We sell cat toys online and through pet shops, and owners who are out all day ask for one that keeps the cat busy by itself.
We want a self-rolling cat ball: a motorised ball that drives about the floor without a track or a remote control.

1. It rolls by itself, gets away from walls and furniture unaided, and starts again when the cat taps it. An unpredictable path is welcome.
2. It reaches at least 0.6 m/s on hard floors and also keeps rolling on short-pile rugs.
3. Diameter 38 to 48 mm: too big to swallow, small enough to bat. Mass up to 50 g.
4. Two hours of play per charge.
5. It charges from any 5 V USB-C cable, with plug bodies up to 12.5 x 6.5 mm. The port is covered in play, and its cover stays attached under a 50 N pull.
6. One button, which works however the ball has stopped. One press stops the ball. A light tells running from charging.
7. It bears a cat's whole weight (50 N) anywhere on the outside, a 50 N thumb on the button and 20 N from the charging plug. It survives a 0.8 m fall onto tiles.
8. A jammed ball must not overheat. The battery must not charge when it is too cold or too hot.
9. Indoor use with dust, saliva and splashes; no immersion.
10. The outside is pink with a football pattern, soft on floors, and gives teeth and claws no edge to start on. No screws show.
11. 200,000 a year, at a factory cost of up to 3.50 US dollars including the battery.

The designer's answer:

**What has to push the ball**

Nothing can reach outside the ball, so the drive must push against a weight inside it. At 43 mm diameter one turn covers 135 mm, so 0.6 m/s means 267 rpm. The charging port must also meet an opening in the shell, wherever the inside has stopped.

| Choice | Option | Outcome |
|---|---|---|
| Drive | Wheeled cart loose in the shell | It steers, but needs two motors and gear trains against the 3.50 dollar aim. Its port wanders away from any opening. |
| | Eccentric weight straight on the motor | Cheapest, but at 16,000 rpm it shakes the ball instead of rolling it. |
| | **Heavy core hung on one axis** | One motor. The port stays behind one pole. |
| Port | On the shell | Charging current must cross the turning joint. |
| | **On the core** | No wire crosses the joint. |
| Outside | Two halves with soft overmoulding | The seam lies on the rolling track and offers teeth an edge. |
| | **One stretched skin** | No seam at the equator. |

The motor tries to lift the core, and the shell rolls instead. Against a wall the core goes over the top, and the ball should jerk away on a new heading.

**Length sets the diameter**

Gear space, bulkhead, motor, end board and USB-C socket stand in line: 7.1 + 1 + 15 + 1 (gap) + 0.8 + 7 = 31.9 mm. Bearings, shell and skin behind them and the cap in front bring this to 43 mm.

**How much weight under the axis**

The core weighs about 26 g and hangs about 3.4 mm low. It can give 0.026 x 9.81 x 3.4 = 0.87 mN m. Most of that comes from a 7.3 g zinc arc under the motor. The same arc in tungsten alloy would weigh about 19 g and take the ball past 50 g.

The motor could throw this core over at any moment, so the controller ramps the voltage over 5 s. Reaching 0.8 m/s in 2 s would take about 0.37 mN m for the ball's mass and 0.08 for the spin of the shell. The core would then lean 31 degrees, or about twice that as it swings. A rug with a rolling resistance of 0.04 adds 0.04 x 0.42 N x 21.5 mm = 0.36 mN m. The lean would become 69 degrees, and the swing would carry the core over. With the 5 s ramp, 0.45 x 2 / 5 + 0.36 = 0.54 mN m is 62% of what the core can give, and the swing carries it over only at about 72%. The price is lazy starts: 0.6 m/s comes after nearly 4 s, so each run lasts 10 s, half of it to slow down.

**From 16,000 rpm to rolling pace**

Two stages would need 6.7:1 each. A 9:60 output pair of module 0.4 puts the wheel before it 0.4 x 69 / 2 = 13.8 mm off the drive axis. At module 0.3 that wheel is 18 mm across, so it would reach 22.8 mm, outside the ball. Three stages of 9:34, 9:34 and 9:28 give 44.4:1 and 360 rpm, or 0.81 m/s unloaded.

| At the drive axis | mN m |
|---|---|
| Most the core can resist | 0.87 |
| Motor, rated (0.06 x 44.4 x 0.73) | 1.9 |
| Motor, stalled behind its fuse (0.26 x 44.4 x 0.73) | 8.4 |
| Clutch slips (estimate, to be tested) | 25 |

A paw or a fall twists the shell against the core. Two spring bars moulded into the output gear grip a hexagon on the shaft and click over before the teeth suffer. This adds no piece.

The bearings are plain and greased. The shaft runs in the gearbox cover and the frame, and the core's 14 mm neck runs in a nylon bush with 0.28 mm play. With the axis level, a cat's weight passes from skin to shell to floor, not through these bearings.

**A port and a button behind a turning hole**

The neck looks out through the shell's pole. The socket sits 2.9 mm to one side of the axis and the switch 3.1 mm to the other. The stem's far edge is 4.35 mm from the axis, so a round pad of 4.5 mm radius under the cap finds it at any angle. The neck's face stands 0.1 mm over the socket's rim and stops the pad under a hard thumb.

A plug body's corner lies 8.8 mm from the axis, inside the light ring's bore of 10 mm radius. Lamps on the end board shine through the transparent front shell into the ring. There are two of each colour, so the cap's tether never hides both. A white, plain ring would break the football with a band nearly 6 mm wide, so the ring is pink and five of the pattern's grooves cross it.

**Keeping the skin on**

The skin's mouth is 26.5 mm across and passes over a 40.6 mm shell, a stretch of 53%, which suits silicone. Its bead is shut in between grooves in shell and ring. The skin covers the shell's snap joint, whose bead interferes by 0.30 mm on 19.15 mm radius, or 1.6%.

**Materials and processes at 200,000 a year**

| Pieces | Material | Process | What it asks of the shape |
|---|---|---|---|
| Skin, power cap | silicone | compression moulding | undercuts that strip |
| Light ring | pink diffusing PC | injection moulding | even wall |
| Front and rear shell | ABS, front transparent | injection moulding | parting at the equator; 35 degree flank on the snap groove |
| Core frame, neck bush | PA6 | injection moulding | 0.6 degree draft on the frame's ribs |
| Core hood, gearbox cover | acetal | injection moulding | bearing surfaces without a seam |
| Pinion, second gear | PA6 | injection moulding | run on acetal |
| First and output gear | acetal | injection moulding | run on PA6 |
| Output shaft | C10C steel, nickel plated | cold heading, milled flat | steps that grow thinner one way |
| Ballast | zinc | die casting | 1.5 degree draft |
| Cell pads | foam | die cutting | flat |
| Boards | FR4 | etched, placed, reflowed | one populated face each |

**Bought parts and leads**

These are the M20 motor, a 150 mAh protected cell, USB-C socket, tactile switch, vibration switch, header, lead connectors, two gear pins, four tapping screws and the small parts on the boards, which aren't drawn. The vibration switch is the only motion sensor and wakes the ball at a tap. Motor and cell each have one pair of 30 AWG leads, in front of the bulkhead and away from the gears. Foam 1.5 mm thick lets the cell swell.

**Building it, and opening it again**

1. Press motor and pins into the frame, add gears and output shaft, and screw on the cover.
2. Add the ballast, slide in boards and cell, plug in the leads and screw on the hood.
3. Press the rear shell onto the shaft and snap the front shell on.
4. Stretch the skin over, place the cap and snap in the ring.

The shell has a notch for a blade. The ring's hooks catch under the deck, out of reach, so a repair costs a ring.

**Against the brief**

| Need | Verdict |
|---|---|
| Escape from walls, waking | To be tested; stall torque is over 9 times what the core resists |
| 0.6 m/s on hard floor | About 0.73 m/s at 3.7 V with the core at its full 0.87 mN m; the start's swing leaves room for a rolling resistance of about 0.05, so this is to be tested |
| Short-pile rugs | To be tested on a rug before release: at a rolling resistance of 0.04 the start takes 62% of what the core can give, but above about 0.05 the core goes over and the ball shuffles, and would need a longer ramp or a heavier ballast |
| 38 to 48 mm | Met: 43 mm |
| 50 g | Met: 40 g planned, 43 g by adding up the pieces |
| Two hours | Not shown: a new cell gives 0.555 Wh / 0.25 W = 2.2 h, not counting the pauses between runs, but 0.25 W is only planned and cells fade; the draw must be measured and the cell sized for its aged capacity |
| USB-C plug body | Its corners clear the ring by 1.2 mm; where one meets the cap's soft tether it must push this aside, to be tested. For cables with USB-C at both ends, the end board needs a 5.1 kilohm resistor from each CC contact to ground, which isn't in the model yet |
| Cover holds 50 N | Tether 9 mm² x 8 MPa = 72 N; to be tested |
| Button at any angle, one-press stop | The pad covers every place of the stem, and the first click shorts the motor. Only a press held for 1 s switches the ball off; after a shorter one it sets off again, and whether that will do is still to be asked of the buyer. The click through the soft cap is to be tested |
| Light | Two colours; both, and their brightness, are to be tested through the pink ring |
| 50 N on the outside | A 1.3 mm wall dents about 0.11 mm, and outside its bearings the core stays about 0.4 mm away with its play taken up; strength at the seam to be tested; a load on the cap goes through the core, as in the next row |
| 50 N thumb | The cover's thrust boss sees 50 / 12 mm² = 4 MPa; the bending of the cover's floor and what the soft pad passes to the switch are to be tested |
| 20 N plug | The frame's shelf backs the end board, at under 3 MPa; the bending of board and bulkhead is to be tested |
| 0.8 m fall, teeth and claws | To be tested; 0.9 mm of skin is left under the grooves, and about 0.4 mm of the light ring where they meet its outer edge |
| Jam | Stall draws 3.7 V / 10.8 ohm = 0.34 A, and the fuse trips by 0.25 A; heating to be tested |
| Charging temperature | A thermistor over the cell stops the charge outside about 0 to 45 °C; it reads through board and foam, so this is to be tested |
| Dust, saliva, splashes | The cap's rib and the skin's lip are squeezed; to be tested |
| Pink football pattern, no screws | Met: skin, light ring and cap are pink, and the grooves run across all three. The ball rolls on soft silicone, but the hard ring lies flush with it, so marks on floors are to be tested for |
| 3.50 dollars | Not costed: pieces, bought parts and assembly must be priced and added up before release; one motor, no encoder, no slip ring and moulded pieces serve it |

design.py (build123d, millimetres) builds the pieces and their assembly, and ends with product, the parts list, where each made piece names the folder of its shop programs. Its other words: bodies: what moves as one, the first standing still; joins: how the copies of a body hold; joints: a tree, each at 0 in the pose drawn; stops: copies that meet at the end of a range; couples: gears, screws, belts and cables; rolls: how it runs on the floor; cables: drawn only; order: each copy with the way it comes from, and how far; show: about six seconds of the product at work; along: threaded on before the wire is fixed; limbs: a latch, tab or flap that bends as part of its piece; yearly: how many are made in a year; spec: the ratings, loads, sizes and flows of such a product; drives: what moves each axis. Part 1 of 2:

FILE: design.py
"""Self-rolling cat ball. A motor turns the shell against a weighted core that hangs inside it."""

import copy
import functools
import itertools
import math

from build123d import *


# Shells and housings lie about the ball's centre: z along the drive axis towards the cap, y up.

# Outside
ball_r = 21.5
groove_w = 0.5
groove_depth, groove_floor = 0.3, 0.35
ring_r, ring_bore_r = 14.6, 10
cap_r = ring_bore_r - 0.1
symbol_r, symbol_line, symbol_mouth, symbol_bar = 2.05, 0.5, 35, (-0.6, 2.2)

# Rules of the mouldings
draft_angle = 0.6
lead_in, fine_lead_in = 0.3, 0.15
root_round, wall_round = 0.25, 0.3
slip = 0.05
end_play = 0.1

# Skin and shell
skin_wall, shell_wall = 1.2, 1.3
skin_stretch = 0.2  # moulded this much under the shell's radius, but to size at its mouth; the outside is drawn as fitted
shell_r = ball_r - skin_wall
room_r = shell_r - shell_wall
deck_under, deck_top = 13.8, 14.9
deck_haunch = (12.2, 11.8)  # its radius under the deck, and its height on the wall
skin_bead_r, skin_bead_z, skin_bead_crown = (13.25, 14), 14, 20.4  # the crown is a radius of the ball
skin_lip_z, skin_lip, skin_lip_squeeze = 14.5, 0.65, 0.15
skin_key_r, skin_key_d, skin_key_z = 13.1, 1.5, 14.3
belt_r, belt_z = 18.3, 5.5  # the wall thickens at the equator to carry the snap joint
lip_r, lip_len, lip_nose, lip_key_w = 19.1, 2.8, 0.1, 2
bead, bead_z = 0.35, (-0.8, -1.3, -1.6)  # a lead-in of 20 degrees, and a catch of 35, so that the groove strips off its core
pry_w, pry_depth = 3, 0.5  # the bead runs all round and holds about 400 N; a blade in this notch peels it open
bush_r, bush_flange_r, bush_barb, bush_slit, bush_z = 7.8, 8.5, 0.3, 2.2, (13, 15.8)
neck_play, thrust_play = 0.28, 0.2
socket_r, socket_top, socket_depth = 2.8, -16.2, 3
socket_ribs, socket_rib_t, socket_rib_r, socket_rib_top = 4, 0.9, 6.5, -17.2
crush_rib_span, crush_rib_angles = 24, (10, 170, 235, 305)

# Light ring and cap
ring_foot_r, ring_foot_z = (12.1, 13.1), deck_top + end_play
ring_groove = (55, 24)  # middle and span of a groove across the ring, in degrees above the equator
hook_angles, hook_span, hook_t, hook_barb, hook_tip = (42, 138, 225, 315), 20, 1.05, 0.35, 13.1  # uneven, so that the ring fits one way only
hook_window_w, barb_land = 1.55, 0.15
cap_rim_z, cap_seal, cap_seal_z = 18.1, 0.2, (18.3, 18.45, 18.7)
skirt_r, skirt_foot_r, skirt_span = 8.7, 9.5, 250
cap_bead_r, cap_bead_z, cap_bead_angles, cap_bead_span = 10.35, (17.2, 16.4), (0, 180, 270), 54
tether_t, tether_span, tether_squeeze, tether_head_r = 1.2, 46, 0.2, (11.1, 12.4)
clamp_rib_t, clamp_rib_angles = 1.1, (61, 119)
flap_root = (7.9, 19.4)
pad_r, pad_gap = 4.5, 0.3

# Core
core_r, core_wall = 17.75, 1
core_room_r = core_r - core_wall
bulkhead_front = -6
bulkhead_rear = bulkhead_front - core_wall
hood_under = 11.5
hood_top = hood_under + core_wall
neck_r, neck_top = 7, 17.9  # its face stands over the USB socket's rim, and stops the cap's pad under a hard push
shoulder_top = bush_z[0] - thrust_play
cover_r, cover_inside, cover_outside = 18, -14.1, -15.5  # the floor is thicker than the walls: it takes the push on the button
spigot_r, spigot_h, cover_rim = 14.7, 0.8, 0.7
rib_t = 1.15  # at the root
cradle_top, cradle_rib_angles, cradle_rib_span, cradle_rib_z = 5, (25, 155, 205, 335), 10, (-1, 1.5)
rail_top, rail_t, rail_lap, rail_lead_in = 1, 0.9, 0.9, (0.3, 1)
shelf_half, shelf_t = 8, 1.1
leg_notch = (2, 1)
peg_d, peg_len, peg_web, peg_r, peg_angles, peg_play = 1.4, 2, 1.7, 15.2, (60, 120), 0.15
board_pad_d, board_pad_r, board_pad_angles = 1.6, 10.2, (45, 135, 205, 335)
motor_stop_w, motor_stop_y = 3.6, -9.2
ballast_stop_x = 5

# Tapping screws 1.4 x 5
screw_d, screw_len, screw_head_d, screw_head_h = 1.4, 5, 2.7, 1.15
screw_point, screw_crown, screw_recess = (0.15, 1.1), (0.95, 0.65), (1.4, 0.35, 0.6)
pilot_d, pilot_depth, clear_d, boss_d, well_d = 1.1, 4.7, 1.6, 3.2, 3.2
hood_screw_x, hood_boss_top, boss_web = 14.3, 5, 2.8
cover_screw_r, cover_screw_angles, cover_boss_top = 8.9, (90, 230), -12.5

# M20 motor
motor_d, motor_flats, motor_len, motor_corner, motor_y = 10, 8, 15, 0.8, -6
motor_boss_d, motor_boss_h, motor_edge = 4, 0.7, 0.4
motor_cap_d, motor_cap_h, motor_bore_len = 3, 0.4, 14.5
motor_shaft_d, motor_shaft_flat, motor_shaft_out = 1, 0.85, 3.8
motor_back = bulkhead_front + motor_len
tab_x, tab_y, tab = 3.2, -1.6, (0.3, 1, 1.2)
motor_rpm, motor_rated, motor_stall = 16000, 0.06e-3, 0.3e-3
motor_ohms, fuse_ohms = 9.3, 1.5

# Times of the controller, in seconds
start_ramp = 5  # from rest to full voltage, and as long back: in 2, the core swings over the top on a rug instead of rolling the shell
switch_hold = 1  # the button is held so long to switch on or off

# Gear train
pressure_angle, shift, backlash = 20, 0.45, 0.06
pinion_addendum = 0.95
stages = ((9, 34), (9, 34), (9, 28))  # pinion and wheel, from the motor on
modules = (0.3, 0.3, 0.4)
stage_efficiency = 0.9
wheel_z, wheel_w, wheel_room = (-7.4, -9.2, -11.1), (1.5, 1.5, 2.4), 0.25  # front faces, widths
pinion_end, motor_pinion_w = (-10.9, -13.6), 2.5
first_gear_r = 8  # its pinion's tips stand clear of the output gear's, which the end play brings level with them
pin_d, pin_len, pin_edge, pin_boss_d = 1, 8, 0.1, 2.6  # ISO 2338
pin_floor, pin_end_play, pin_bosses_end = (-5.2, -7), 0.15, (-4.4, -16)
pin_play, seat_play, journal_play = 0.06, 0.02, 0.08  # with all of it taken up, each mesh keeps a contact ratio over 1.1
press, pin_press, light_press = 0.09, 0.02, 0.015
keeper_d, keeper_y, keeper_gap = 1.4, -7, 0.4
shaft_d, shaft_flat, shaft_len, shaft_hex, stub_d = 3, 2.5, 11.2, 2.2, 1.8
shaft_end = socket_top - socket_depth
shaft_shoulder = wheel_z[2] - wheel_w[2]
stub_boss_d, stub_boss_top, stub_floor = 3.6, -10.8, -7.6
thrust_boss_d = 6
clutch_r, clutch_spring_t, clutch_preload = 3.9, 0.8, 0.03

# Ballast
ballast_r, ballast_top_y, ballast_draft, ballast_corner = (11.8, 16.6), -5.5, 1.5, 0.6
ballast_back, ballast_front = -4.7, 3.3  # it balances the ball along its axis, so that the axis lies level
ballast_rim = math.sqrt(ballast_r[1] ** 2 - ballast_front**2)

# Cell 601520 and its pads
cell_pouch, cell_protection, cell_t, cell_len, cell_y = 20, 2, 6, 15, -0.7
cell_w = cell_pouch + cell_protection  # pouch and taped protection board as one block
cell_room, cell_corner = 0.4, 1.2
cell_pad_w, cell_pad_len, cell_pad_t, cell_pad_corner, cell_pad_pitch = 18, 6, 1.5, 1, 8

# Boards and what stands on them
board_t = 0.8
end_board_z, end_board_r, end_board_flat = 10, 11.5, -6.3
end_board_face = end_board_z + board_t
main_board_w, main_board_corner, main_board_room = 22.4, 1, 0.1
main_board_len = end_board_z - bulkhead_front - root_round
main_board_y = cell_y + cell_t + cell_pad_t
main_board_face = main_board_y + board_t
usb_y, usb_h = -2.9, 7
usb_shell, usb_mouth, usb_depth, usb_tongue = (8.94, 3.16), (8.34, 2.56), 6.2, (6.69, 0.7, 4.45)  # USB Type-C receptacle
usb_legs, usb_leg, usb_leg_hole, usb_window = (4.8, 4.3), (0.5, 0.3, 0.6), 0.7, (9.2, 3.5)  # short legs, for a thin board
usb_peg_x, usb_peg_d, usb_peg_len, usb_peg_hole = 3.75, 0.5, 0.6, 0.65
switch_y, switch_w, switch_body_h, switch_h = 3.1, 4.5, 3, 8  # the stem stands well over the neck, since the soft pad tilts and dents on it
switch_lead, switch_lead_pitch = (6, 0.6, 0.25), 3.2
stem_d, stem_flange_d, stem_flange_t, stem_foot, stem_stroke = 2.5, 3.2, 0.4, 2.2, 0.25
stem_window_d, window_lead_in = 3, 0.4
pad_z = end_board_face + switch_h + pad_gap
lamp_r, lamp_angles, lamp_window_d = 9.9, (0, 180, 60, 120), 2.4  # two of each colour, so that the tether never hides both
header_pins, header_pitch, header_pin, header_hole = 5, 1.27, 0.4, 0.65
header_back, header_rise, header_body, header_foot, header_post = 1.5, 1.1, 1, 1.4, 1.1
header_y = main_board_face + header_rise
lead_socket, lead_socket_mouth_x, lead_socket_back = (4.25, 4, 2.9), 9.8, 5.7  # JST SH, two poles, side entry
plug, plug_depth, plug_rise, plug_pitch, plug_key = (5, 3, 1.9), 3, 1.5, 1, (0.6, 0.5)
shake_switch, shake_switch_cap, shake_switch_back = (6, 2.4, 2.4), 1, 13.8
wire_d, loop_r = 0.6, 2.2  # 30 AWG
lead_way = (((-11.9, 0, 3.9), (-9, -6.5, 7.5)), ((-11.9, 0, 2.9), (-9.2, -7.6, 7)))  # the motor's leads pass the cell and the shelf


def across(radius, offset):
    """On a sphere about the centre: the distance from the axis at a height, or the height at a distance."""
    return math.sqrt(radius**2 - offset**2)


def polar(radius, angle):
    return radius * math.cos(math.radians(angle)), radius * math.sin(math.radians(angle))


def lean(height, angle=draft_angle):
    """How far a drafted wall leans over that height."""
    return abs(height) * math.tan(math.radians(angle))


def included(a, b, opposite):
    """The angle between sides a and b of a triangle."""
    return math.degrees(math.acos((a * a + b * b - opposite * opposite) / (2 * a * b)))


centre_distance = [module * sum(stage) / 2 for module, stage in zip(modules, stages)]
first_gear_angle = -90 + included(-motor_y, first_gear_r, centre_distance[0])
second_gear_angle = first_gear_angle + included(first_gear_r, centre_distance[2], centre_distance[1])
motor_at = (0, motor_y)
first_gear_at = polar(first_gear_r, first_gear_angle)
second_gear_at = polar(centre_distance[2], second_gear_angle)
pins_at = [first_gear_at, second_gear_at]
stage_ratio = [wheel / pinion for pinion, wheel in stages]
gear_ratio = math.prod(stage_ratio)
cover_screws_at = [polar(cover_screw_r, angle) for angle in cover_screw_angles]
hood_screws_at = [(hood_screw_x, 0), (-hood_screw_x, 0)]


ARC, ROUND = "arc", "round"
STANDING = (Align.CENTER, Align.CENTER, Align.MIN)
HANGING = (Align.CENTER, Align.CENTER, Align.MAX)


def section(*corners, angle=0):
    """A half section through corners (r, z), at that angle round the axis.
    A corner marked ARC is reached along a sphere about the centre; one marked ROUND has a fillet."""
    with BuildSketch(Plane.XZ.rotated((0, 0, angle))) as sketch:
        with BuildLine():
            for start, end in zip(corners, corners[1:] + corners[:1]):
                a, b = Vector(start[:2]), Vector(end[:2])
                if ARC in end:
                    ThreePointArc(a, (a + b).normalized() * a.length, b)
                else:
                    Line(a, b)
        make_face()
        for corner in corners:
            if ROUND in corner:
                fillet(sketch.vertices().sort_by_distance(corner[:2])[0], root_round)
    return sketch.sketch


def sector(corners, middle, span):
    """A half section through those corners, swept over a span about the axis."""
    with BuildPart() as part:
        revolve(section(*corners, angle=middle - span / 2), Axis.Z, span)
    return part.part


def inside_corners(part):
    """The sharp edges along which two faces fold in on each other."""
    sides = {}
    for face in part.faces():
        for edge in face.edges():
            sides.setdefault(edge, []).append(face)

    def folds_in(edge):
        a, b = (face.normal_at(edge @ 0.5) for face in sides[edge])
        return a.get_angle(b) > 15 and part.is_inside(edge @ 0.5 + (a - b).normalized() / 30 + (a + b).normalized() / 1000)

    return ShapeList(edge for edge in sides if len(sides[edge]) == 2 and folds_in(edge))


def roots(part, z):
    """The inside corners where ribs and bosses rise from a floor at z."""
    return inside_corners(part).filter_by(lambda edge: all(abs((edge @ t).Z - z) < 0.01 for t in (0, 0.5, 1)))


def arc_slot(radius, width, middle, span):
    with BuildSketch() as slot:
        with BuildLine(mode=Mode.PRIVATE) as path:
            CenterArc((0, 0), radius, middle - span / 2, span)
        SlotArc(path.edge(), width)
    return slot.sketch


def drafted(outline, root, tip):
    """A rib, or the room of a pocket: the outline at the height root, narrowing towards tip."""
    base = Plane((0, 0, root), z_dir=(0, 0, tip - root))
    with BuildPart() as part:
        extrude(Pos(0, 0, root) * outline, abs(tip - root), dir=base.z_dir)
        draft(part.faces().filter_by(Plane.XY, reverse=True), base, draft_angle)
    return part.part


def rib(xs, ys, root, tip):
    with BuildSketch() as outline:
        with Locations((min(xs), min(ys))):
            Rectangle(max(xs) - min(xs), max(ys) - min(ys), align=Align.MIN)
    return drafted(outline.sketch, root, tip)


def lug(radius, width, root, tip):
    """A boss at that radius on +x, with a web as wide as itself that runs out to the wall."""
    with BuildSketch() as outline:
        with Locations((radius + width, 0)):
            SlotCenterToCenter(2 * width, width)
    return drafted(outline.sketch, root, tip)


def post(d, root, tip, edge=0):
    """A drafted round boss of diameter d at its tip."""
    way = math.copysign(edge, tip - root)
    end = [(d / 2, tip - way), (d / 2 - edge, tip)] if edge else [(d / 2, tip)]
    with BuildPart() as part:
        revolve(section((0, root), (d / 2 + lean(tip - root), root), *end, (0, tip)), Axis.Z)
    return part.part


def bore(d, mouth, floor, edge=lead_in):
    """The room of a cored hole, with its lead-in."""
    way = math.copysign(edge, floor - mouth)
    with BuildPart() as part:
        revolve(section((0, mouth), (d / 2 + edge, mouth), (d / 2, mouth + way), (d / 2, floor), (0, floor)), Axis.Z)
    return part.part


# The football pattern: a truncated icosahedron with a pentagon on each pole

def direction(from_pole, from_top):
    z, off_axis = polar(1, from_pole)
    y, x = polar(off_axis, from_top)
    return Vector(x, y, z)


pentagon_step = math.degrees(math.atan(2))
pentagon_centres = [direction(0, 0), direction(180, 0),
                    *[direction(pentagon_step, 72 * k) for k in range(5)],
                    *[direction(180 - pentagon_step, 36 + 72 * k) for k in range(5)]]


def neighbours(a, b):
    return abs(a.get_angle(b) - pentagon_step) < 1


@functools.cache
def panel(sides):
    """One raised panel about z, with a corner towards +x."""
    edge_angle = (2 * pentagon_centres[0] + pentagon_centres[2]).get_angle(pentagon_centres[0] + 2 * pentagon_centres[2])
    corner_r = math.sin(math.radians(edge_angle / 2)) / math.sin(math.pi / sides)
    corners = [Vector(*polar(corner_r, 360 / sides * k), across(1, corner_r)) for k in range(sides)]
    lean_out = (groove_w - groove_floor) / 2 / groove_depth
    foot, crest = ball_r - 1.5 * groove_depth, ball_r + groove_depth
    flank = [(r, groove_w / 2 + (r - ball_r) * lean_out) for r in (foot, crest)]
    with BuildPart() as part:
        Sphere(ball_r, rotation=(90, 0, 0))
        split(bisect_by=Plane.XY.offset(ball_r * corners[0].Z - 2))
        for a, b in zip(corners, corners[1:] + corners[:1]):
            inward = a.cross(b).normalized()
            seam = Plane((0, 0, 0), x_dir=-(a + b), z_dir=inward)
            split(bisect_by=seam.offset(groove_floor / 4))
            revolve(seam.location * section(*flank, (crest, 0), (foot, 0)), Axis((0, 0, 0), inward), mode=Mode.SUBTRACT)
    return part.part


def panels():
    def placed(sides, middle, corner):
        middle = middle.normalized()
        return Plane((0, 0, 0), x_dir=corner - middle * corner.dot(middle), z_dir=middle).location * copy.deepcopy(panel(sides))

    pentagons = [placed(5, a, next(b for b in pentagon_centres if neighbours(a, b))) for a in pentagon_centres]
    hexagons = [placed(6, a + b + c, 2 * a + b) for a, b, c in itertools.combinations(pentagon_centres, 3)
                if neighbours(a, b) and neighbours(b, c) and neighbours(a, c)]
    return pentagons + hexagons


@functools.cache
def football():
    with BuildPart() as part:
        Sphere(ball_r - groove_depth)
        add(panels())
    return part.part


# Pieces of the shell

def make_skin():
    inside_r = shell_r - skin_stretch
    mouth_r, bead_r = skin_bead_r
    lip_top = skin_lip_z + skin_lip
    with BuildPart() as skin:
        add(football())
        # The room for the shell, and round the mouth a bead that is shut in between the grooves of shell and ring
        revolve(section((0, -inside_r), (across(inside_r, belt_z), belt_z, ARC), (across(shell_r, skin_lip_z), skin_lip_z, ARC),
                        (bead_r, skin_lip_z), (bead_r, skin_bead_z, ROUND), (mouth_r, skin_bead_z, ROUND),
                        (mouth_r, across(skin_bead_crown, mouth_r)), (across(skin_bead_crown, lip_top), lip_top, ARC),
                        (ring_r, lip_top), (ring_r, ball_r + 1), (0, ball_r + 1)), Axis.Z, mode=Mode.SUBTRACT)
        with Locations((0, -skin_key_r, skin_key_z)):  # a lug that clocks the pattern on the shell
            Cylinder(skin_key_d / 2, deck_top - skin_key_z, align=STANDING)
    return skin.part


def make_light_ring():
    rim_z = skin_lip_z + skin_lip - skin_lip_squeeze
    groove_crown = skin_bead_crown + slip
    clamp_z = deck_top + tether_t - tether_squeeze
    hook_r = ring_bore_r + hook_t
    hook_root = across(shell_r, ring_bore_r)
    hook_lean = lean(hook_root - deck_under)
    foot_inner = (ring_foot_r[0] - slip, across(shell_r, ring_foot_r[0] - slip))
    foot_outer = (ring_foot_r[1] + slip, across(groove_crown, ring_foot_r[1] + slip))
    into_wall = [(foot_inner[0] - lead_in, across(shell_r, foot_inner[0] - lead_in) + slip), (hook_r, hook_root)]
    tether_room = clamp_rib_angles[1] - clamp_rib_angles[0]
    with BuildPart() as ring:
        # The band; under it the groove for the skin's bead
        revolve(section((ring_bore_r, across(ball_r, ring_bore_r)), (ring_r, across(ball_r, ring_r), ARC), (ring_r, rim_z),
                        (across(groove_crown, rim_z), rim_z), (*foot_outer, ARC), foot_inner, (ring_bore_r, hook_root, ARC)), Axis.Z)
        # The pattern's grooves run on from the cap to the skin
        groove_foot, groove_crest = ball_r - groove_depth, ball_r + groove_depth
        with PolarLocations(0, 5, 90):
            add(Rot(90, 0, 0) * sector([(groove_foot, -groove_floor / 2), (groove_crest, groove_floor / 2 - groove_w),
                                        (groove_crest, groove_w - groove_floor / 2), (groove_foot, groove_floor / 2)], *ring_groove), mode=Mode.SUBTRACT)
        # Foot, open at the tether's head
        add(sector([foot_inner, (ring_foot_r[0], ring_foot_z), (ring_foot_r[1], ring_foot_z), foot_outer], 270, 360 - tether_room))
        # A bar between two ribs clamps the tether on the deck, in front of its head
        add(sector([(ring_bore_r, hook_root), (ring_bore_r + lean(hook_root - clamp_z), clamp_z, ROUND), (hook_r - hook_lean, clamp_z, ROUND),
                    (hook_r, across(shell_r, hook_r), ROUND), *into_wall], 90, tether_room))
        for angle in clamp_rib_angles:
            add(sector([(ring_bore_r, hook_root), (ring_bore_r + lean(hook_root - ring_foot_z), ring_foot_z), (ring_foot_r[1], ring_foot_z), foot_outer,
                        (hook_r, hook_root)], angle, math.degrees(clamp_rib_t / ring_bore_r)))
        for angle in hook_angles:  # snap hooks
            add(sector([(ring_bore_r, hook_root), (ring_bore_r - hook_lean, deck_under), (ring_bore_r - hook_barb, deck_under),
                        (ring_bore_r - hook_barb, deck_under - barb_land), (ring_bore_r + slip, hook_tip), (hook_r - 2 * hook_lean, hook_tip),
                        (hook_r, across(shell_r, hook_r), ROUND), *into_wall], angle, hook_span))
    return ring.part


def power_symbol():
    with BuildSketch(Plane.XY.offset(ball_r - 1)) as symbol:
        add(arc_slot(symbol_r, symbol_line, 270, 360 - 2 * symbol_mouth))
        with Locations((0, sum(symbol_bar) / 2)):
            SlotCenterToCenter(symbol_bar[1] - symbol_bar[0], symbol_line, rotation=90)
    with BuildPart() as recess:
        extrude(symbol.sketch, 2)
        Sphere(ball_r - groove_depth, rotation=(90, 0, 0), mode=Mode.SUBTRACT)
    return recess.part


def make_power_cap():
    catch_z = across(shell_r, ring_bore_r)
    head_crown = shell_r - slip
    with BuildPart() as cap:
        # Dome with a round pad that finds the switch at any angle of the core
        revolve(section((0, pad_z), (pad_r, pad_z), (pad_r + lead_in, across(shell_r, pad_r + lead_in)), (skirt_r, across(shell_r, skirt_r), ARC),
                        (skirt_r, cap_rim_z), (cap_r, cap_rim_z), (cap_r, ball_r + 1), (0, ball_r + 1)), Axis.Z)
        add(football(), mode=Mode.INTERSECT)
        add(power_symbol(), mode=Mode.SUBTRACT)
        # A rib all round the rim presses on the ring's bore, against dust and splashes
        revolve(section((cap_r, cap_rim_z), (cap_r + cap_seal, cap_seal_z[0]), (cap_r + cap_seal, cap_seal_z[1]), (cap_r, cap_seal_z[2]),
                        (skirt_foot_r, cap_seal_z[1])), Axis.Z)
        # The skirt stands on the deck, and stops short of the top, where the flap bends; its beads catch under the ring
        add(sector([(skirt_r, cap_rim_z), (skirt_r, deck_top), (skirt_foot_r, deck_top), (cap_r, cap_bead_z[1]), (cap_r, cap_rim_z)], 270, skirt_span))
        for angle in cap_bead_angles:
            add(sector([(cap_r, catch_z), (skirt_foot_r, catch_z), (cap_r, cap_bead_z[1]), (cap_bead_r, cap_bead_z[0]),
                        (cap_bead_r, across(shell_r, cap_bead_r)), (ring_bore_r, catch_z)], angle, cap_bead_span))
        # The tether runs down to the deck and out under the ring; its T-head stands in the deck's slot and behind the ring's bar
        inner, outer = tether_head_r
        add(sector([(skirt_r, cap_rim_z), (skirt_r, deck_top, ROUND), (inner, deck_top), (inner, deck_under + lead_in), (inner + lead_in, deck_under),
                    (outer - lead_in, deck_under), (outer, deck_under + lead_in), (outer, across(head_crown, outer)),
                    (inner, across(head_crown, inner), ARC, ROUND), (inner, deck_top + tether_t, ROUND), (cap_r, deck_top + tether_t, ROUND),
                    (cap_r, cap_rim_z)], 90, tether_span))
    return cap.part


def make_front_shell():
    groove_r = (skin_bead_r[0] - slip, skin_bead_r[1] + slip)
    with BuildPart() as shell:
        # Dome, groove for the skin's bead, deck, and the lip with its snap bead
        revolve(section((shell_r, 0), (across(shell_r, skin_lip_z), skin_lip_z, ARC), (groove_r[1], skin_lip_z),
                        (groove_r[1], skin_bead_z, ROUND), (groove_r[0], skin_bead_z, ROUND), (groove_r[0], deck_top), (bush_r, deck_top),
                        (bush_r, deck_under + lead_in), (bush_r + lead_in, deck_under), (deck_haunch[0], deck_under),
                        (across(room_r, deck_haunch[1]), deck_haunch[1]), (across(room_r, belt_z), belt_z, ARC), (belt_r, -lip_len),
                        (lip_r - lip_nose, -lip_len), (lip_r + bead, bead_z[2]), (lip_r + bead, bead_z[1]), (lip_r, bead_z[0], ROUND),
                        (lip_r, 0, ROUND)), Axis.Z)
        with BuildSketch(Plane.XY.offset(deck_top)):  # for the ring's hooks and the tether's head
            for angle in hook_angles:
                add(arc_slot(ring_bore_r - slip + hook_window_w / 2, hook_window_w, angle, hook_span))
            add(arc_slot(sum(tether_head_r) / 2, tether_head_r[1] - tether_head_r[0] + 2 * slip, 90, tether_span))
        extrude(amount=deck_haunch[1] - deck_top, mode=Mode.SUBTRACT)
        with Locations((0, -skin_key_r, skin_key_z)):  # seat of the skin's lug
            Cylinder(skin_key_d / 2 + slip, deck_top - skin_key_z, align=STANDING, mode=Mode.SUBTRACT)
        with Locations((lip_r, 0, 0)):  # keyway that clocks the halves
            Box(3, lip_key_w + 4 * slip, lip_len, align=(Align.CENTER, Align.CENTER, Align.MAX), mode=Mode.SUBTRACT)
    return shell.part


def make_neck_bush():  # slit, so that it closes to snap into the deck; the neck then holds it open
    bore_r = neck_r + neck_play / 2
    catch_z = deck_top + end_play
    with BuildPart() as bush:
        revolve(section((bore_r + lead_in, bush_z[0]), (bush_flange_r, bush_z[0]), (bush_flange_r, deck_under), (bush_r, deck_under, ROUND),
                        (bush_r, catch_z), (bush_r + bush_barb, catch_z), (bush_r + bush_barb, catch_z + fine_lead_in), (bush_r - slip, bush_z[1]),
                        (bore_r, bush_z[1]), (bore_r, bush_z[0] + lead_in)), Axis.Z)
        with Locations((bush_r, 0, deck_under)):
            Box(bush_r, bush_slit, bush_r, mode=Mode.SUBTRACT)
    return bush.part


def flatted(d, flat, undersize):
    """The hole for a shaft with a flat towards +y."""
    with BuildSketch() as outline:
        Circle((d - undersize) / 2)
        with Locations((0, flat - d / 2 - undersize / 2)):
            Rectangle(d, d, align=(Align.CENTER, Align.MIN), mode=Mode.SUBTRACT)
    return outline.sketch


def make_rear_shell():
    seat_r, seat_z = lip_r + slip, -lip_len - end_play
    root_r, crest_r = socket_r + slip, (shaft_d - press) / 2
    with BuildPart() as shell:
        with PolarLocations(0, socket_ribs, 45):
            add(rib((socket_r - socket_rib_t / 2, socket_rib_r), (-socket_rib_t / 2, socket_rib_t / 2), -shell_r, socket_rib_top))
        add(rib((belt_r + slip, shell_r), (-lip_key_w / 2, lip_key_w / 2), seat_z, -lead_in))
        Sphere(shell_r - lead_in, rotation=(0, 0, 90), mode=Mode.INTERSECT)
        revolve(section((0, -shell_r), (shell_r, 0, ARC), (seat_r + lead_in, 0), (seat_r, -lead_in), (seat_r, bead_z[0]),
                        (seat_r + bead, bead_z[1], ROUND), (seat_r + bead, bead_z[2], ROUND), (seat_r - lip_nose, seat_z, ROUND), (belt_r, seat_z),
                        (across(room_r, belt_z), -belt_z), (root_r, -across(room_r, root_r), ARC), (socket_r, socket_top), (0, socket_top)), Axis.Z)
        fillet(inside_corners(shell.part).filter_by_position(Axis.Z, -shell_r, socket_top), root_round)
        # D-socket: the flat drives, crush ribs centre the shaft, and the shaft is captive between this floor and the core's
        extrude(Pos(0, 0, shaft_end) * flatted(shaft_d + 2 * slip, shaft_flat + slip - press / 2, 0), socket_depth, mode=Mode.SUBTRACT)
        chamfer(shell.faces().filter_by(Plane.XY).sort_by_distance((0, 0, socket_top))[0].inner_wires()[0].edges(), lead_in)
        for angle in crush_rib_angles:
            revolve(section((crest_r, shaft_end), (crest_r + lead_in, shaft_end), (crest_r + lead_in, socket_top - lead_in),
                            (crest_r, socket_top - 3 * lead_in), angle=angle - crush_rib_span / 2), Axis.Z, crush_rib_span)
        with Locations((-shell_r, 0, 0)):  # notch for a blade
            Box(2 * shell_wall, pry_w, 2 * pry_depth, mode=Mode.SUBTRACT)
    return shell.part


# Pieces of the core

def motor_outline(grow):
    with BuildSketch() as outline:
        Circle(motor_d / 2 + grow)
        Rectangle(2 * motor_d, motor_flats + 2 * grow, mode=Mode.INTERSECT)
        fillet(outline.vertices(), motor_corner + grow)
    return outline.sketch


def make_core_frame():
    floor = bulkhead_front
    shelf_y = (motor_y + motor_flats / 2 + slip, motor_y + motor_flats / 2 + slip + shelf_t)
    cell_x = cell_w / 2 + cell_room
    slot_y = (main_board_y - main_board_room, main_board_face + main_board_room)
    rail_x = main_board_w / 2 - rail_lap
    crest_r = (motor_d - press) / 2
    with BuildPart() as frame:
        with Locations((0, 0, floor)):
            Cylinder(ball_r, core_wall, align=HANGING)
        # Motor cradle, and over it the shelf that lies under the cell and backs the USB socket
        with Locations(motor_at):
            add(drafted(motor_outline(slip + rib_t), floor, cradle_top))
            add(drafted(motor_outline(slip + lean(cradle_top - floor)), cradle_top, floor), mode=Mode.SUBTRACT)
        add(rib((-shelf_half, shelf_half), shelf_y, floor, end_board_z))
        for side in (1, -1):
            with Locations((side * usb_legs[0] / 2, sum(shelf_y) / 2, end_board_z)):  # room for the socket's legs
                Box(leg_notch[0], 2 * shelf_t, 2 * leg_notch[1], mode=Mode.SUBTRACT)
            # End of the cell's pocket, the two rails for the main board, and their web to the wall
            add(rib((side * cell_x, side * (cell_x + rib_t)), (shelf_y[0], slot_y[1] + rib_t / 2), floor, rail_top))
            add(rib((side * rail_x, side * (cell_x + rib_t / 2)), (slot_y[0] - rail_t, slot_y[0]), floor, rail_top))
            add(rib((side * rail_x, side * (cell_x + rib_t)), (slot_y[1], slot_y[1] + rib_t), floor, rail_top))
            add(rib((side * cell_x, side * core_r), (slot_y[1], slot_y[1] + rib_t), floor, 0))
            # Seat and end of the ballast's pocket, and the web through the screw boss
            add(rib((side * (ballast_stop_x - rib_t), side * (ballast_stop_x + rib_t)), (-core_r, -ballast_r[0]), floor, ballast_back))
            add(rib((side * (motor_d + rib_t) / 2, side * core_r), (ballast_top_y + end_play, ballast_top_y + end_play + rib_t), floor, 0))
            add(rib((side * (cell_x + rib_t / 2), side * hood_screw_x), (-boss_web / 2, boss_web / 2), floor, 0))
            add(rib((side * hood_screw_x, side * core_r), (-rib_t / 2, rib_t / 2), floor, 0))
        with Locations(hood_screws_at):
            add(post(boss_d, floor, hood_boss_top))
        with Locations([Rot(0, 0, angle) for angle in peg_angles]):
            add(rib((peg_r - peg_web / 2, core_r), (-peg_web / 2, peg_web / 2), floor, 0))
        # Gear side: seats of the two pins, the bearing of the output shaft's pilot, bosses for the cover
        for place, face in zip(pins_at, wheel_z):
            with Locations(place):
                add(post(pin_boss_d, bulkhead_rear, face + end_play))
        add(post(stub_boss_d, bulkhead_rear, stub_boss_top))
        with Locations(cover_screws_at):
            add(post(boss_d, bulkhead_rear, cover_boss_top))
        fillet(roots(frame.part, bulkhead_rear), root_round)
        with Locations((*first_gear_at, wheel_z[0] + end_play)):  # the second seat gives way to the first wheel
            Cylinder(tip_radius(modules[0], stages[0][1], -shift, 1) + wheel_room, pin_len, align=HANGING, mode=Mode.SUBTRACT)
        # The bowl round it all, with the spigot for the gearbox cover
        Sphere(core_r - core_wall / 2, rotation=(0, 0, 90), mode=Mode.INTERSECT)
        spigot_top, spigot_bore = bulkhead_rear - spigot_h, spigot_r - core_wall
        revolve(section((spigot_bore - lead_in, floor), (across(core_room_r, floor), floor), (core_room_r, 0, ARC), (core_r, 0),
                        (across(core_r, bulkhead_rear), bulkhead_rear, ARC), (spigot_r, bulkhead_rear, ROUND), (spigot_r, spigot_top + lead_in),
                        (spigot_r - lead_in, spigot_top), (spigot_bore, spigot_top), (spigot_bore, bulkhead_rear, ROUND),
                        (spigot_bore - lead_in, bulkhead_rear)), Axis.Z)
        fillet(inside_corners(frame.part).filter_by(lambda edge: edge.bounding_box().size.Z > core_wall and edge.center().Z > floor), wall_round)
        fillet(roots(frame.part, floor), root_round)
        with Locations([polar(peg_r, angle) for angle in peg_angles]):
            add(post(peg_d, 0, peg_len, lead_in))
        with Locations(first_gear_at):  # lengthens the first pin's seat
            add(post(pin_boss_d, floor, pin_bosses_end[0]))
        with Locations(motor_at):  # crush ribs centre the motor and keep it in while the frame is turned over
            for angle in cradle_rib_angles:
                add(sector([(crest_r, floor), (crest_r + rib_t / 2, floor), (crest_r + rib_t / 2, cradle_rib_z[1]), (crest_r + lead_in, cradle_rib_z[1]),
                            (crest_r + lean(cradle_rib_z[0] - floor), cradle_rib_z[0])], angle, cradle_rib_span))
        with BuildSketch(Plane.YZ):  # the mouths of the board's slots
            flare, depth = rail_lead_in
            Polygon((slot_y[0] - flare, rail_top), (slot_y[0], rail_top - depth), (slot_y[1], rail_top - depth), (slot_y[1] + flare, rail_top), align=None)
        extrude(amount=cell_x + lean(rail_top - floor) + slip, both=True, mode=Mode.SUBTRACT)
        # Cored holes
        with Locations(motor_at):
            add(bore(motor_boss_d + slip, floor, bulkhead_rear, fine_lead_in), mode=Mode.SUBTRACT)
        for place, face, seat_floor in zip(pins_at, wheel_z, pin_floor):
            with Locations(place):
                add(bore(pin_d - pin_press, face + end_play, seat_floor, fine_lead_in), mode=Mode.SUBTRACT)
        add(bore(stub_d + journal_play, stub_boss_top, stub_floor), mode=Mode.SUBTRACT)
        with Locations(hood_screws_at):
            add(bore(pilot_d, hood_boss_top, hood_boss_top - pilot_depth), mode=Mode.SUBTRACT)
        with Locations(cover_screws_at):
            add(bore(pilot_d, cover_boss_top, cover_boss_top + pilot_depth), mode=Mode.SUBTRACT)
    return frame.part


def make_core_hood():
    neck_lean = lean(neck_top - shoulder_top)
    neck_bore_r, neck_under = neck_r - core_wall, neck_top - core_wall
    seat_z = hood_boss_top + core_wall
    with BuildPart() as hood:
        # Features that hang from the wall: screw wells, peg sockets, ribs that close the ballast's pocket
        with PolarLocations(0, 2):
            add(lug(hood_screw_x, well_d + 2 * core_wall + 2 * lean(hood_top - hood_boss_top), hood_top, hood_boss_top))
        with Locations([Rot(0, 0, angle) for angle in peg_angles]):
            add(lug(peg_r, boss_d + 2 * lean(hood_under), hood_under, 0))
        for x in (ballast_stop_x, -ballast_stop_x):
            add(rib((x - rib_t / 2, x + rib_t / 2), (-core_r, -ballast_r[0]), hood_under, ballast_front + end_play))
        Sphere(core_r - core_wall / 2, rotation=(0, 0, 90), mode=Mode.INTERSECT)
        # Dome, thrust shoulder and neck
        revolve(section((core_room_r, 0, ARC), (core_r, 0), (across(core_r, hood_top), hood_top, ARC), (bush_flange_r, hood_top, ROUND),
                        (bush_flange_r - lead_in, shoulder_top), (neck_r + neck_lean / 2, shoulder_top, ROUND),
                        (neck_r - neck_lean / 2, neck_top - lead_in), (neck_r - lead_in, neck_top), (0, neck_top),
                        (0, neck_under), (neck_bore_r, neck_under, ROUND), (neck_bore_r + neck_lean, hood_under),
                        (across(core_room_r, hood_under), hood_under, ROUND)), Axis.Z)
        with PolarLocations(0, 2):
            add(lug(hood_screw_x, well_d + 2 * lean(neck_top - seat_z), neck_top, seat_z), mode=Mode.SUBTRACT)
        with Locations(hood_screws_at):
            add(bore(clear_d, seat_z, hood_boss_top, fine_lead_in), mode=Mode.SUBTRACT)
        with Locations([polar(peg_r, angle) for angle in peg_angles]):
            add(bore(peg_d + peg_play, 0, 2 * peg_len), mode=Mode.SUBTRACT)
        with Locations([polar(board_pad_r, angle) for angle in board_pad_angles]):
            add(post(board_pad_d, hood_under, end_board_face))
        add(rib((-motor_stop_w / 2, motor_stop_w / 2), (motor_stop_y - core_wall / 2, motor_stop_y + core_wall / 2), hood_under, motor_back))
        fillet(inside_corners(hood.part).filter_by(lambda edge: edge.length > 3 * core_wall), root_round)
        with BuildSketch(Plane.XY.offset(neck_top)):
            with Locations((0, usb_y)):
                SlotOverall(*usb_window)
            with Locations((0, switch_y)):
                Circle(stem_window_d / 2)
        extrude(amount=-2 * core_wall, mode=Mode.SUBTRACT)
        ceiling = hood.faces().filter_by(Plane.XY).sort_by_distance((0, 0, neck_under))[0]
        chamfer([edge for window in ceiling.inner_wires() for edge in window.edges()], window_lead_in)
        with BuildSketch(Plane.XY.offset(hood_under)):
            with Locations([polar(lamp_r, angle) for angle in lamp_angles]):
                Circle(lamp_window_d / 2)
        extrude(amount=core_wall, mode=Mode.SUBTRACT)
    return hood.part


def make_gearbox_cover():
    inside_r, seat_r = cover_r - core_wall, spigot_r + slip
    seat_z = cover_boss_top - core_wall
    rim_z = bulkhead_rear - cover_rim
    rim_r = across(cover_r, rim_z)
    thrust_face = socket_top + thrust_play
    with BuildPart() as cover:
        with Locations([Rot(0, 0, angle) for angle in cover_screw_angles]):
            add(lug(cover_screw_r, well_d + 2 * core_wall, cover_outside, cover_boss_top))
        for radius, angle, end in zip((first_gear_r, centre_distance[2]), (first_gear_angle, second_gear_angle), pinion_end):
            with Locations(Rot(0, 0, angle)):  # seats of the pins
                add(lug(radius, pin_boss_d, cover_outside, end - end_play))
        Sphere(cover_r - core_wall / 2, rotation=(0, 0, 90), mode=Mode.INTERSECT)
        revolve(section((0, cover_inside), (across(inside_r, cover_inside), cover_inside, ROUND), (seat_r, -across(inside_r, seat_r), ARC),
                        (seat_r, bulkhead_rear - lead_in), (seat_r + lead_in, bulkhead_rear), (rim_r, bulkhead_rear), (rim_r, rim_z),
                        (across(cover_r, cover_outside), cover_outside, ARC), (0, cover_outside)), Axis.Z)
        add(post(thrust_boss_d, cover_outside, thrust_face, lead_in))  # runs against the rear shell's socket
        add(bore(shaft_d + journal_play, cover_inside, thrust_face), mode=Mode.SUBTRACT)
        with Locations((0, keeper_y)):  # keeps the pinion from walking off its shaft
            add(post(keeper_d, cover_inside, bulkhead_front - motor_shaft_out - keeper_gap, fine_lead_in))
        with Locations(second_gear_at):
            add(post(pin_boss_d, cover_outside, pin_bosses_end[1], lead_in))
        for place, end, seat_floor in zip(pins_at, pinion_end, pin_floor):
            with Locations(place):
                add(bore(pin_d + seat_play, end - end_play, seat_floor - pin_len - pin_end_play, fine_lead_in), mode=Mode.SUBTRACT)
        with Locations(cover_screws_at):
            add(post(well_d, cover_outside - 1, seat_z), mode=Mode.SUBTRACT)
            add(bore(clear_d, seat_z, cover_boss_top, fine_lead_in), mode=Mode.SUBTRACT)
    return cover.part


def make_ballast():
    inner, outer = ballast_r
    taper = lean(ballast_front - ballast_back, ballast_draft)
    with BuildPart() as ballast:
        revolve(section((inner, ballast_front), (inner + taper, ballast_back), (across(outer, ballast_back), ballast_back),
                        (ballast_rim - taper, -across(outer, ballast_rim - taper), ARC), (ballast_rim, ballast_front), angle=90), Axis.Z)
        split(bisect_by=Plane((0, ballast_top_y, ballast_front), z_dir=(0, -1, lean(1, ballast_draft))))
        fillet(ballast.edges().filter_by(lambda edge: edge.bounding_box().size.Z > 1 and edge.center().Y > ballast_top_y - 1), ballast_corner)
        chamfer(ballast.faces().sort_by(Axis.Z)[0].edges(), lead_in)
    return ballast.part


def make_cell_pad():
    with BuildPart() as pad:
        with BuildSketch():
            RectangleRounded(cell_pad_w, cell_pad_len, cell_pad_corner)
        extrude(amount=cell_pad_t)
    return pad.part


# Gears: z = 0 is the face towards the motor, and a tooth points along +x

def tip_radius(module, teeth, profile_shift, addendum):
    return module * (teeth / 2 + profile_shift + addendum)


def gear_outline(module, teeth, profile_shift, addendum, thinning):
    pitch_r = module * teeth / 2
    base_r = pitch_r * math.cos(math.radians(pressure_angle))
    root_r, tip_r = pitch_r + module * (profile_shift - 1.25), tip_radius(module, teeth, profile_shift, addendum)
    thickness = module * (math.pi / 2 + 2 * profile_shift * math.tan(math.radians(pressure_angle))) - thinning

    def involute(radius):
        angle = math.acos(min(base_r / radius, 1))
        return math.tan(angle) - angle

    def half_tooth(radius):
        return math.degrees(thickness / 2 / pitch_r + involute(pitch_r) - involute(radius))

    flank = [base_r + (tip_r - base_r) * (k / 5) ** 2 for k in range(6)]
    pitch = 360 / teeth
    with BuildSketch() as outline:
        with BuildLine():
            for middle in (pitch * k for k in range(teeth)):
                rising = [polar(r, middle - half_tooth(r)) for r in flank]
                falling = [polar(r, middle + half_tooth(r)) for r in flank]
                Spline(rising)
                ThreePointArc(rising[-1], polar(tip_r, middle), falling[-1])
                Spline(falling)
                ThreePointArc(falling[0], polar(root_r, middle + pitch / 2), polar(base_r, middle + pitch - half_tooth(base_r)))
        make_face()
    return outline.sketch


def pinion_outline(stage):
    return gear_outline(modules[stage], stages[stage][0], shift, pinion_addendum, 0)


def wheel_outline(stage):
    return gear_outline(modules[stage], stages[stage][1], -shift, 1, backlash)


def make_motor_pinion():
    with BuildPart() as pinion:
        extrude(pinion_outline(0), motor_pinion_w, dir=(0, 0, -1))
        extrude(flatted(motor_shaft_d, motor_shaft_flat, light_press), -motor_pinion_w, mode=Mode.SUBTRACT)
        chamfer(pinion.faces().sort_by(Axis.Z)[-1].inner_wires()[0].edges(), fine_lead_in)
    return pinion.part


def compound_gear(stage):
    length = wheel_z[stage] - pinion_end[stage]
    with BuildPart() as gear:
        extrude(wheel_outline(stage), wheel_w[stage], dir=(0, 0, -1))
        extrude(pinion_outline(stage + 1), length, dir=(0, 0, -1))
        add(bore(pin_d + pin_play, 0, -length, fine_lead_in), mode=Mode.SUBTRACT)
    return gear.part


def make_first_gear():
    return compound_gear(0)


def make_second_gear():
    return compound_gear(1)


def make_output_gear():
    """The overload clutch: two spring bars cross the wheel and grip the shaft's hexagon in their vees.
    They yield to a bump and click over in a fall, at about 25 mN m: three times the stall torque, and a third of what the teeth bear."""
    grip = shaft_hex - 2 * clutch_preload
    slot = grip * math.tan(math.radians(30))
    with BuildPart() as gear:
        extrude(wheel_outline(2), wheel_w[2], dir=(0, 0, -1))
        with BuildSketch() as windows:
            Circle(clutch_r)
            Rectangle(2 * clutch_r, slot + 2 * clutch_spring_t, mode=Mode.SUBTRACT)
            RegularPolygon(grip / 2 + clutch_spring_t, 6, major_radius=False, rotation=90, mode=Mode.SUBTRACT)
            fillet(windows.vertices(), wall_round)
            SlotOverall(2 * clutch_r, slot)
            RegularPolygon(grip / 2, 6, major_radius=False, rotation=90)
        extrude(amount=-wheel_w[2], mode=Mode.SUBTRACT)
        with Locations((0, 0, -wheel_w[2])):
            Cone(grip / 2 + lead_in, grip / 2 - slip, lead_in, align=STANDING, mode=Mode.SUBTRACT)
    return gear.part


def make_output_shaft():  # z = 0 at the end with the flat; a hexagon under the gear
    shoulder = shaft_shoulder - shaft_end
    seat_end = shoulder + wheel_w[2]
    with BuildPart() as shaft:
        with BuildSketch():
            RegularPolygon(shaft_hex / 2, 6, major_radius=False)
        extrude(amount=shaft_len)
        Cylinder(shaft_d / 2, shoulder, align=STANDING)
        revolve(section((0, 0), (shaft_d / 2 - lead_in, 0), (shaft_d / 2, lead_in), (shaft_d / 2, seat_end - lead_in), (stub_d / 2, seat_end + lead_in),
                        (stub_d / 2, shaft_len - fine_lead_in), (stub_d / 2 - fine_lead_in, shaft_len), (0, shaft_len)), Axis.Z, mode=Mode.INTERSECT)
        with Locations((0, shaft_flat - shaft_d / 2, 0)):
            Box(shaft_d, shaft_d, socket_depth + thrust_play, align=(Align.CENTER, Align.MIN, Align.MIN), mode=Mode.SUBTRACT)
    return shaft.part


# Boards

def make_main_board():  # y runs back from the edge that meets the end board
    with BuildPart() as board:
        with BuildSketch():
            RectangleRounded(main_board_w, main_board_len, main_board_corner, align=(Align.CENTER, Align.MIN))
        extrude(amount=board_t)
    return board.part


def make_end_board():
    with BuildPart() as board:
        with BuildSketch():
            Circle(end_board_r)
            split(bisect_by=Plane((0, end_board_flat, 0), z_dir=(0, 1, 0)))
            with Locations((0, header_y)), GridLocations(header_pitch, 0, header_pins, 1):
                Circle(header_hole / 2, mode=Mode.SUBTRACT)
            with Locations((0, usb_y)), GridLocations(*usb_legs, 2, 2):
                Circle(usb_leg_hole / 2, mode=Mode.SUBTRACT)
            with Locations((0, usb_y)), GridLocations(2 * usb_peg_x, 0, 2, 1):
                Circle(usb_peg_hole / 2, mode=Mode.SUBTRACT)
        extrude(amount=board_t)
    return board.part


# Bought parts

def make_motor_can():  # z = 0 is the front face
    with BuildPart() as can:
        extrude(motor_outline(0), motor_len)
        fillet(can.faces().sort_by(Axis.Z)[0].edges(), motor_edge)
        Cylinder(motor_boss_d / 2, motor_boss_h, align=HANGING)
        with Locations((0, 0, motor_len)):
            Cylinder(motor_cap_d / 2, motor_cap_h, align=STANDING)
            with Locations((tab_x, tab_y), (-tab_x, tab_y)):
                Box(*tab, align=STANDING)
        with Locations((0, 0, motor_bore_len)):
            Cylinder((motor_shaft_d + slip) / 2, motor_len + 1, align=HANGING, mode=Mode.SUBTRACT)
    return can.part


def make_motor_shaft():
    with BuildPart() as shaft:
        with Locations((0, 0, -motor_shaft_out)):
            Cylinder(motor_shaft_d / 2, motor_shaft_out + motor_bore_len - end_play, align=STANDING)
        chamfer(shaft.edges().sort_by(Axis.Z)[0], pin_edge)
        with Locations((0, motor_shaft_flat - motor_shaft_d / 2, -motor_shaft_out)):
            Box(motor_shaft_d, motor_shaft_d, motor_pinion_w, align=(Align.CENTER, Align.MIN, Align.MIN), mode=Mode.SUBTRACT)
    return shaft.part


def make_cell():  # lies flat on z = 0; the leads leave at +x
    with BuildPart() as cell:
        Box(cell_w, cell_len, cell_t, align=STANDING)
        fillet(cell.edges().filter_by(Axis.X), cell_corner)
    return cell.part


def make_usb_socket():
    with BuildPart() as socket:
        with BuildSketch():
            SlotOverall(*usb_shell)
        extrude(amount=usb_h)
        with BuildSketch(Plane.XY.offset(usb_h - usb_depth)):
            SlotOverall(*usb_mouth)
        extrude(amount=usb_depth, mode=Mode.SUBTRACT)
        with Locations((0, 0, usb_h - usb_depth)):
            Box(*usb_tongue, align=STANDING)
        with GridLocations(usb_legs[0], 0, 2, 1):
            Box(usb_leg[0], usb_legs[1] + usb_leg[1], usb_leg[1], align=STANDING)
        with GridLocations(*usb_legs, 2, 2):
            Box(*usb_leg, align=HANGING)
        with GridLocations(2 * usb_peg_x, 0, 2, 1):
            Cylinder(usb_peg_d / 2, usb_peg_len, align=HANGING)
    return socket.part


def make_switch_body():
    with BuildPart() as body:
        Box(switch_w, switch_w, switch_body_h, align=STANDING)
        with GridLocations(0, switch_lead_pitch, 1, 2):
            Box(*switch_lead, align=STANDING)
        with Locations((0, 0, stem_foot - stem_stroke)):
            Cylinder(stem_flange_d / 2 + slip, stem_flange_t + stem_stroke, align=STANDING, mode=Mode.SUBTRACT)
            Cylinder(stem_d / 2 + slip, switch_body_h, align=STANDING, mode=Mode.SUBTRACT)
    return body.part


def make_switch_stem():
    with BuildPart() as stem:
        with Locations((0, 0, stem_foot)):
            Cylinder(stem_flange_d / 2, stem_flange_t, align=STANDING)
            Cylinder(stem_d / 2, switch_h - stem_foot, align=STANDING)
        fillet(stem.faces().sort_by(Axis.Z)[-1].edges(), root_round)
    return stem.part


def make_vibration_switch():
    length, width, height = shake_switch
    with BuildPart() as switch:
        with Locations((0, 0, height / 2)):
            Cylinder(width / 2 - 2 * slip, length, rotation=(0, 90, 0))
        with GridLocations(length - shake_switch_cap, 0, 2, 1):
            Box(shake_switch_cap, width, height, align=STANDING)
    return switch.part


def make_board_header():  # its feet lie on the main board's face, so that no pin points at the cell
    with BuildPart() as header:
        Box(header_pins * header_pitch, header_body, 2 * header_rise, align=(Align.CENTER, Align.MIN, Align.MIN))
        with GridLocations(header_pitch, 0, header_pins, 1):
            with Locations((0, header_back + header_pin / 2, header_rise)):
                Box(header_pin, header_back + header_pin / 2 + header_post, header_pin, align=(Align.CENTER, Align.MAX, Align.CENTER))
            with Locations((0, header_back - header_pin / 2)):
                Box(header_pin, header_pin, header_rise, align=(Align.CENTER, Align.MIN, Align.MIN))
                Box(header_pin, header_foot, header_pin, align=(Align.CENTER, Align.MIN, Align.MIN))
    return header.part


def plug_outline(grow):
    """The plug seen from its leads, with the rib that keys it."""
    with BuildSketch(Plane.YZ) as outline:
        with Locations((0, plug_rise)):
            Rectangle(plug[1] + 2 * grow, plug[2] + 2 * grow)
            with Locations((0, -plug[2] / 2)):
                Rectangle(plug_key[0] + 2 * grow, plug_key[1] + 2 * grow)
    return outline.sketch


def make_lead_socket():  # its mouth is at x = 0 and faces +x
    with BuildPart() as socket:
        Box(*lead_socket, align=(Align.MAX, Align.CENTER, Align.MIN))
        extrude(plug_outline(-light_press / 2), -plug_depth, mode=Mode.SUBTRACT)
    return socket.part


def make_lead_plug():
    with BuildPart() as part:
        extrude(plug_outline(0), -plug_depth)
        with Locations((0, 0, plug_rise)):
            Box(plug[0] - plug_depth, plug[1], plug[2], align=(Align.MIN, Align.CENTER, Align.CENTER))
    return part.part


def make_gear_pin():
    with BuildPart() as pin:
        Cylinder(pin_d / 2, pin_len, align=STANDING)
        chamfer(pin.edges().filter_by(GeomType.CIRCLE), pin_edge)
    return pin.part

def make_screw():
    head_r = screw_head_d / 2
    with BuildPart() as screw:
        revolve(section((0, -screw_len), (screw_point[0], -screw_len), (screw_d / 2, screw_point[1] - screw_len), (screw_d / 2, 0), (head_r, 0),
                        (head_r, screw_crown[1]), (screw_crown[0], screw_head_h), (0, screw_head_h)), Axis.Z)
        with Locations((0, 0, screw_head_h)), PolarLocations(0, 2, 0, 180):
            Box(*screw_recess, align=HANGING, mode=Mode.SUBTRACT)
    return screw.part


def meshing_angle(stage, pinion_at, wheel_at, wheel_angle):
    """How far a pinion is turned, so that its teeth stand in the gaps of its wheel."""
    pinion, wheel = stages[stage]
    line = math.degrees(math.atan2(pinion_at[1] - wheel_at[1], pinion_at[0] - wheel_at[0]))
    return line + 180 - (180 - wheel * (line - wheel_angle)) / pinion


output_gear_turn = 90  # its vees on the hexagon's corners
second_gear_turn = meshing_angle(2, second_gear_at, (0, 0), output_gear_turn)
first_gear_turn = meshing_angle(1, first_gear_at, second_gear_at, second_gear_turn)
pinion_turn = meshing_angle(0, motor_at, first_gear_at, first_gear_turn)

ball = Location((0, 0, ball_r), (90, 0, 0))  # the ball rests on the floor with its cap towards -y
on_main_board = ball * Location((0, main_board_face, end_board_z), (-90, 0, 0))
on_end_board = ball * Pos(0, 0, end_board_face)
lead_places = [on_main_board * Pos(side * lead_socket_mouth_x, lead_socket_back) * Rot(0, 0, 90 - 90 * side) for side in (1, -1)]
cell_z = bulkhead_front + cell_len / 2
# Two pads bond the cell under the main board and give way as it swells; the third cushions its edge against the end board
cell_pad_places = [*[ball * Location((0, cell_y + cell_t, cell_z + side * cell_pad_pitch / 2), (-90, 0, 0)) for side in (1, -1)],
                   ball * Pos(0, cell_y + cell_t / 2, bulkhead_front + cell_len)]

if __name__ == "__main__":
    screw, gear_pin, cell_pad = make_screw(), make_gear_pin(), make_cell_pad()
    socket_piece, plug_piece = make_lead_socket(), make_lead_plug()
    assembly = Compound(children=[
        ball * make_core_frame(),  # Core frame-1
        ball * make_core_hood(),  # Core hood-1
        ball * make_gearbox_cover(),  # Gearbox cover-1
        *[ball * Pos(*place, hood_boss_top + core_wall) * screw for place in hood_screws_at],  # Screw
        *[ball * Pos(*place, cover_boss_top - core_wall) * Rot(180, 0, 0) * screw for place in cover_screws_at],  # Screw
        ball * make_ballast(),  # Ballast-1
        ball * Pos(*motor_at, bulkhead_front) * make_motor_can(),  # Motor can-1
        ball * Pos(*motor_at, bulkhead_front) * Rot(0, 0, pinion_turn) * make_motor_shaft(),  # Motor shaft-1
        ball * Pos(*motor_at, bulkhead_front - motor_shaft_out + motor_pinion_w) * Rot(0, 0, pinion_turn) * make_motor_pinion(),  # Motor pinion-1
        *[ball * Pos(*place, z - pin_len) * gear_pin for place, z in zip(pins_at, pin_floor)],  # Gear pin
        ball * Pos(*first_gear_at, wheel_z[0]) * Rot(0, 0, first_gear_turn) * make_first_gear(),  # First gear-1
        ball * Pos(*second_gear_at, wheel_z[1]) * Rot(0, 0, second_gear_turn) * make_second_gear(),  # Second gear-1
        ball * Pos(0, 0, wheel_z[2]) * Rot(0, 0, output_gear_turn) * make_output_gear(),  # Output gear-1
        ball * Pos(0, 0, shaft_end) * make_output_shaft(),  # Output shaft-1
        ball * Location((0, cell_y, cell_z), (-90, 0, 0)) * make_cell(),  # Cell-1
        *[place * cell_pad for place in cell_pad_places],  # Cell pad
        on_main_board * Pos(0, 0, -board_t) * make_main_board(),  # Main board-1
        on_main_board * make_board_header(),  # Board header-1
        on_main_board * Pos(0, shake_switch_back) * make_vibration_switch(),  # Vibration switch-1
        *[place * socket_piece for place in lead_places],  # Lead socket
        *[place * plug_piece for place in lead_places],  # Lead plug
        on_end_board * Pos(0, 0, -board_t) * make_end_board(),  # End board-1
        on_end_board * Pos(0, usb_y) * make_usb_socket(),  # USB-C socket-1
        on_end_board * Pos(0, switch_y) * make_switch_body(),  # Switch body-1
        on_end_board * Pos(0, switch_y) * make_switch_stem(),  # Switch stem-1
        ball * make_rear_shell(),  # Rear shell-1
        ball * make_front_shell(),  # Front shell-1
        ball * make_neck_bush(),  # Neck bush-1
        ball * make_skin(),  # Skin-1
        ball * make_light_ring(),  # Light ring-1
        ball * make_power_cap(),  # Power cap-1
    ])


def at(x, y, z):
    """A point of the ball in the product's frame."""
    return [x, -z, y + ball_r]


def way(x, y, z):
    return [x, -z, y]


def lead(finish, *stations):
    return {"d": wire_d, "finish": finish, "through": [["core", at(*point), way(*heading)] for point, heading in stations]}


FRONT, REAR, UP = way(0, 0, 1), way(0, 0, -1), way(0, 1, 0)
PINK = "#f1b9bb plastic"
MOTOR = "brushed DC motor M20, 8 x 10 x 15, 3.7 V, 16000 rpm, 0.4 A stall"
SWITCH = "tactile switch 4.5 x 4.5 x 8, 1.8 N, 12 V 50 mA"
plug_end_x = lead_socket_mouth_x + plug[0] - plug_depth
plug_y = main_board_face + plug_rise
pole_z = [end_board_z - lead_socket_back + side * plug_pitch / 2 for side in (1, -1)]
tab_eye = (motor_y + tab_y, motor_back + tab[2] / 2)
gearing = gear_ratio * stage_efficiency ** len(stages)
top_speed = motor_rpm * 6 / gear_ratio


def roll_time(degrees):
    """A run from rest to rest, on the controller's ramp."""
    return round(2 * math.sqrt(degrees * start_ramp / top_speed), 1)


product = {
    "name": "Self-rolling cat ball",
    "yearly": 200000,
    "pieces": {
        "Skin": {"folder": "skin", "material": "silicone", "finish": PINK},
        "Power cap": {"folder": "power_cap", "material": "silicone", "finish": PINK},
        "Light ring": {"folder": "light_ring", "material": "PC", "finish": PINK},
        # The lamps shine through the deck at any angle of the shell, so this half is the transparent grade of ABS
        "Front shell": {"folder": "front_shell", "material": "ABS", "finish": "clear"},
        "Neck bush": {"folder": "neck_bush", "material": "PA6", "finish": "#e8dfc4 plastic"},
        "Rear shell": {"folder": "rear_shell", "material": "ABS", "finish": "white plastic"},
        "Core frame": {"folder": "core_frame", "material": "PA6", "finish": "light grey plastic"},
        "Core hood": {"folder": "core_hood", "material": "acetal (POM)", "finish": "white plastic"},
        "Gearbox cover": {"folder": "gearbox_cover", "material": "acetal (POM)", "finish": "white plastic"},
        "Motor pinion": {"folder": "motor_pinion", "material": "PA6", "finish": "#e8dfc4 plastic"},
        "First gear": {"folder": "first_gear", "material": "acetal (POM)", "finish": "white plastic"},
        "Second gear": {"folder": "second_gear", "material": "PA6", "finish": "#e8dfc4 plastic"},
        "Output gear": {"folder": "output_gear", "material": "acetal (POM)", "finish": "white plastic"},
        "Output shaft": {"folder": "output_shaft", "material": "cold-heading steel C10C", "finish": "nickel"},
        "Ballast": {"folder": "ballast", "material": "zinc", "finish": "zinc"},
        "Cell pad": {"folder": "cell_pad", "material": "foam", "finish": "black foam"},
        "Main board": {"folder": "main_board", "material": "FR4", "finish": "green plastic"},
        "End board": {"folder": "end_board", "material": "FR4", "finish": "green plastic"},
        "Motor can": {"bought": MOTOR, "material": "steel", "finish": "zinc steel", "grams": 3.9},
        "Motor shaft": {"bought": MOTOR, "material": "steel", "finish": "steel", "grams": 0.1},
        "Cell": {"bought": "lithium-polymer cell 601520, 3.7 V 150 mAh, with protection circuit, 6 x 15 x 22 overall",
                 "finish": "aluminium", "grams": 3.6},
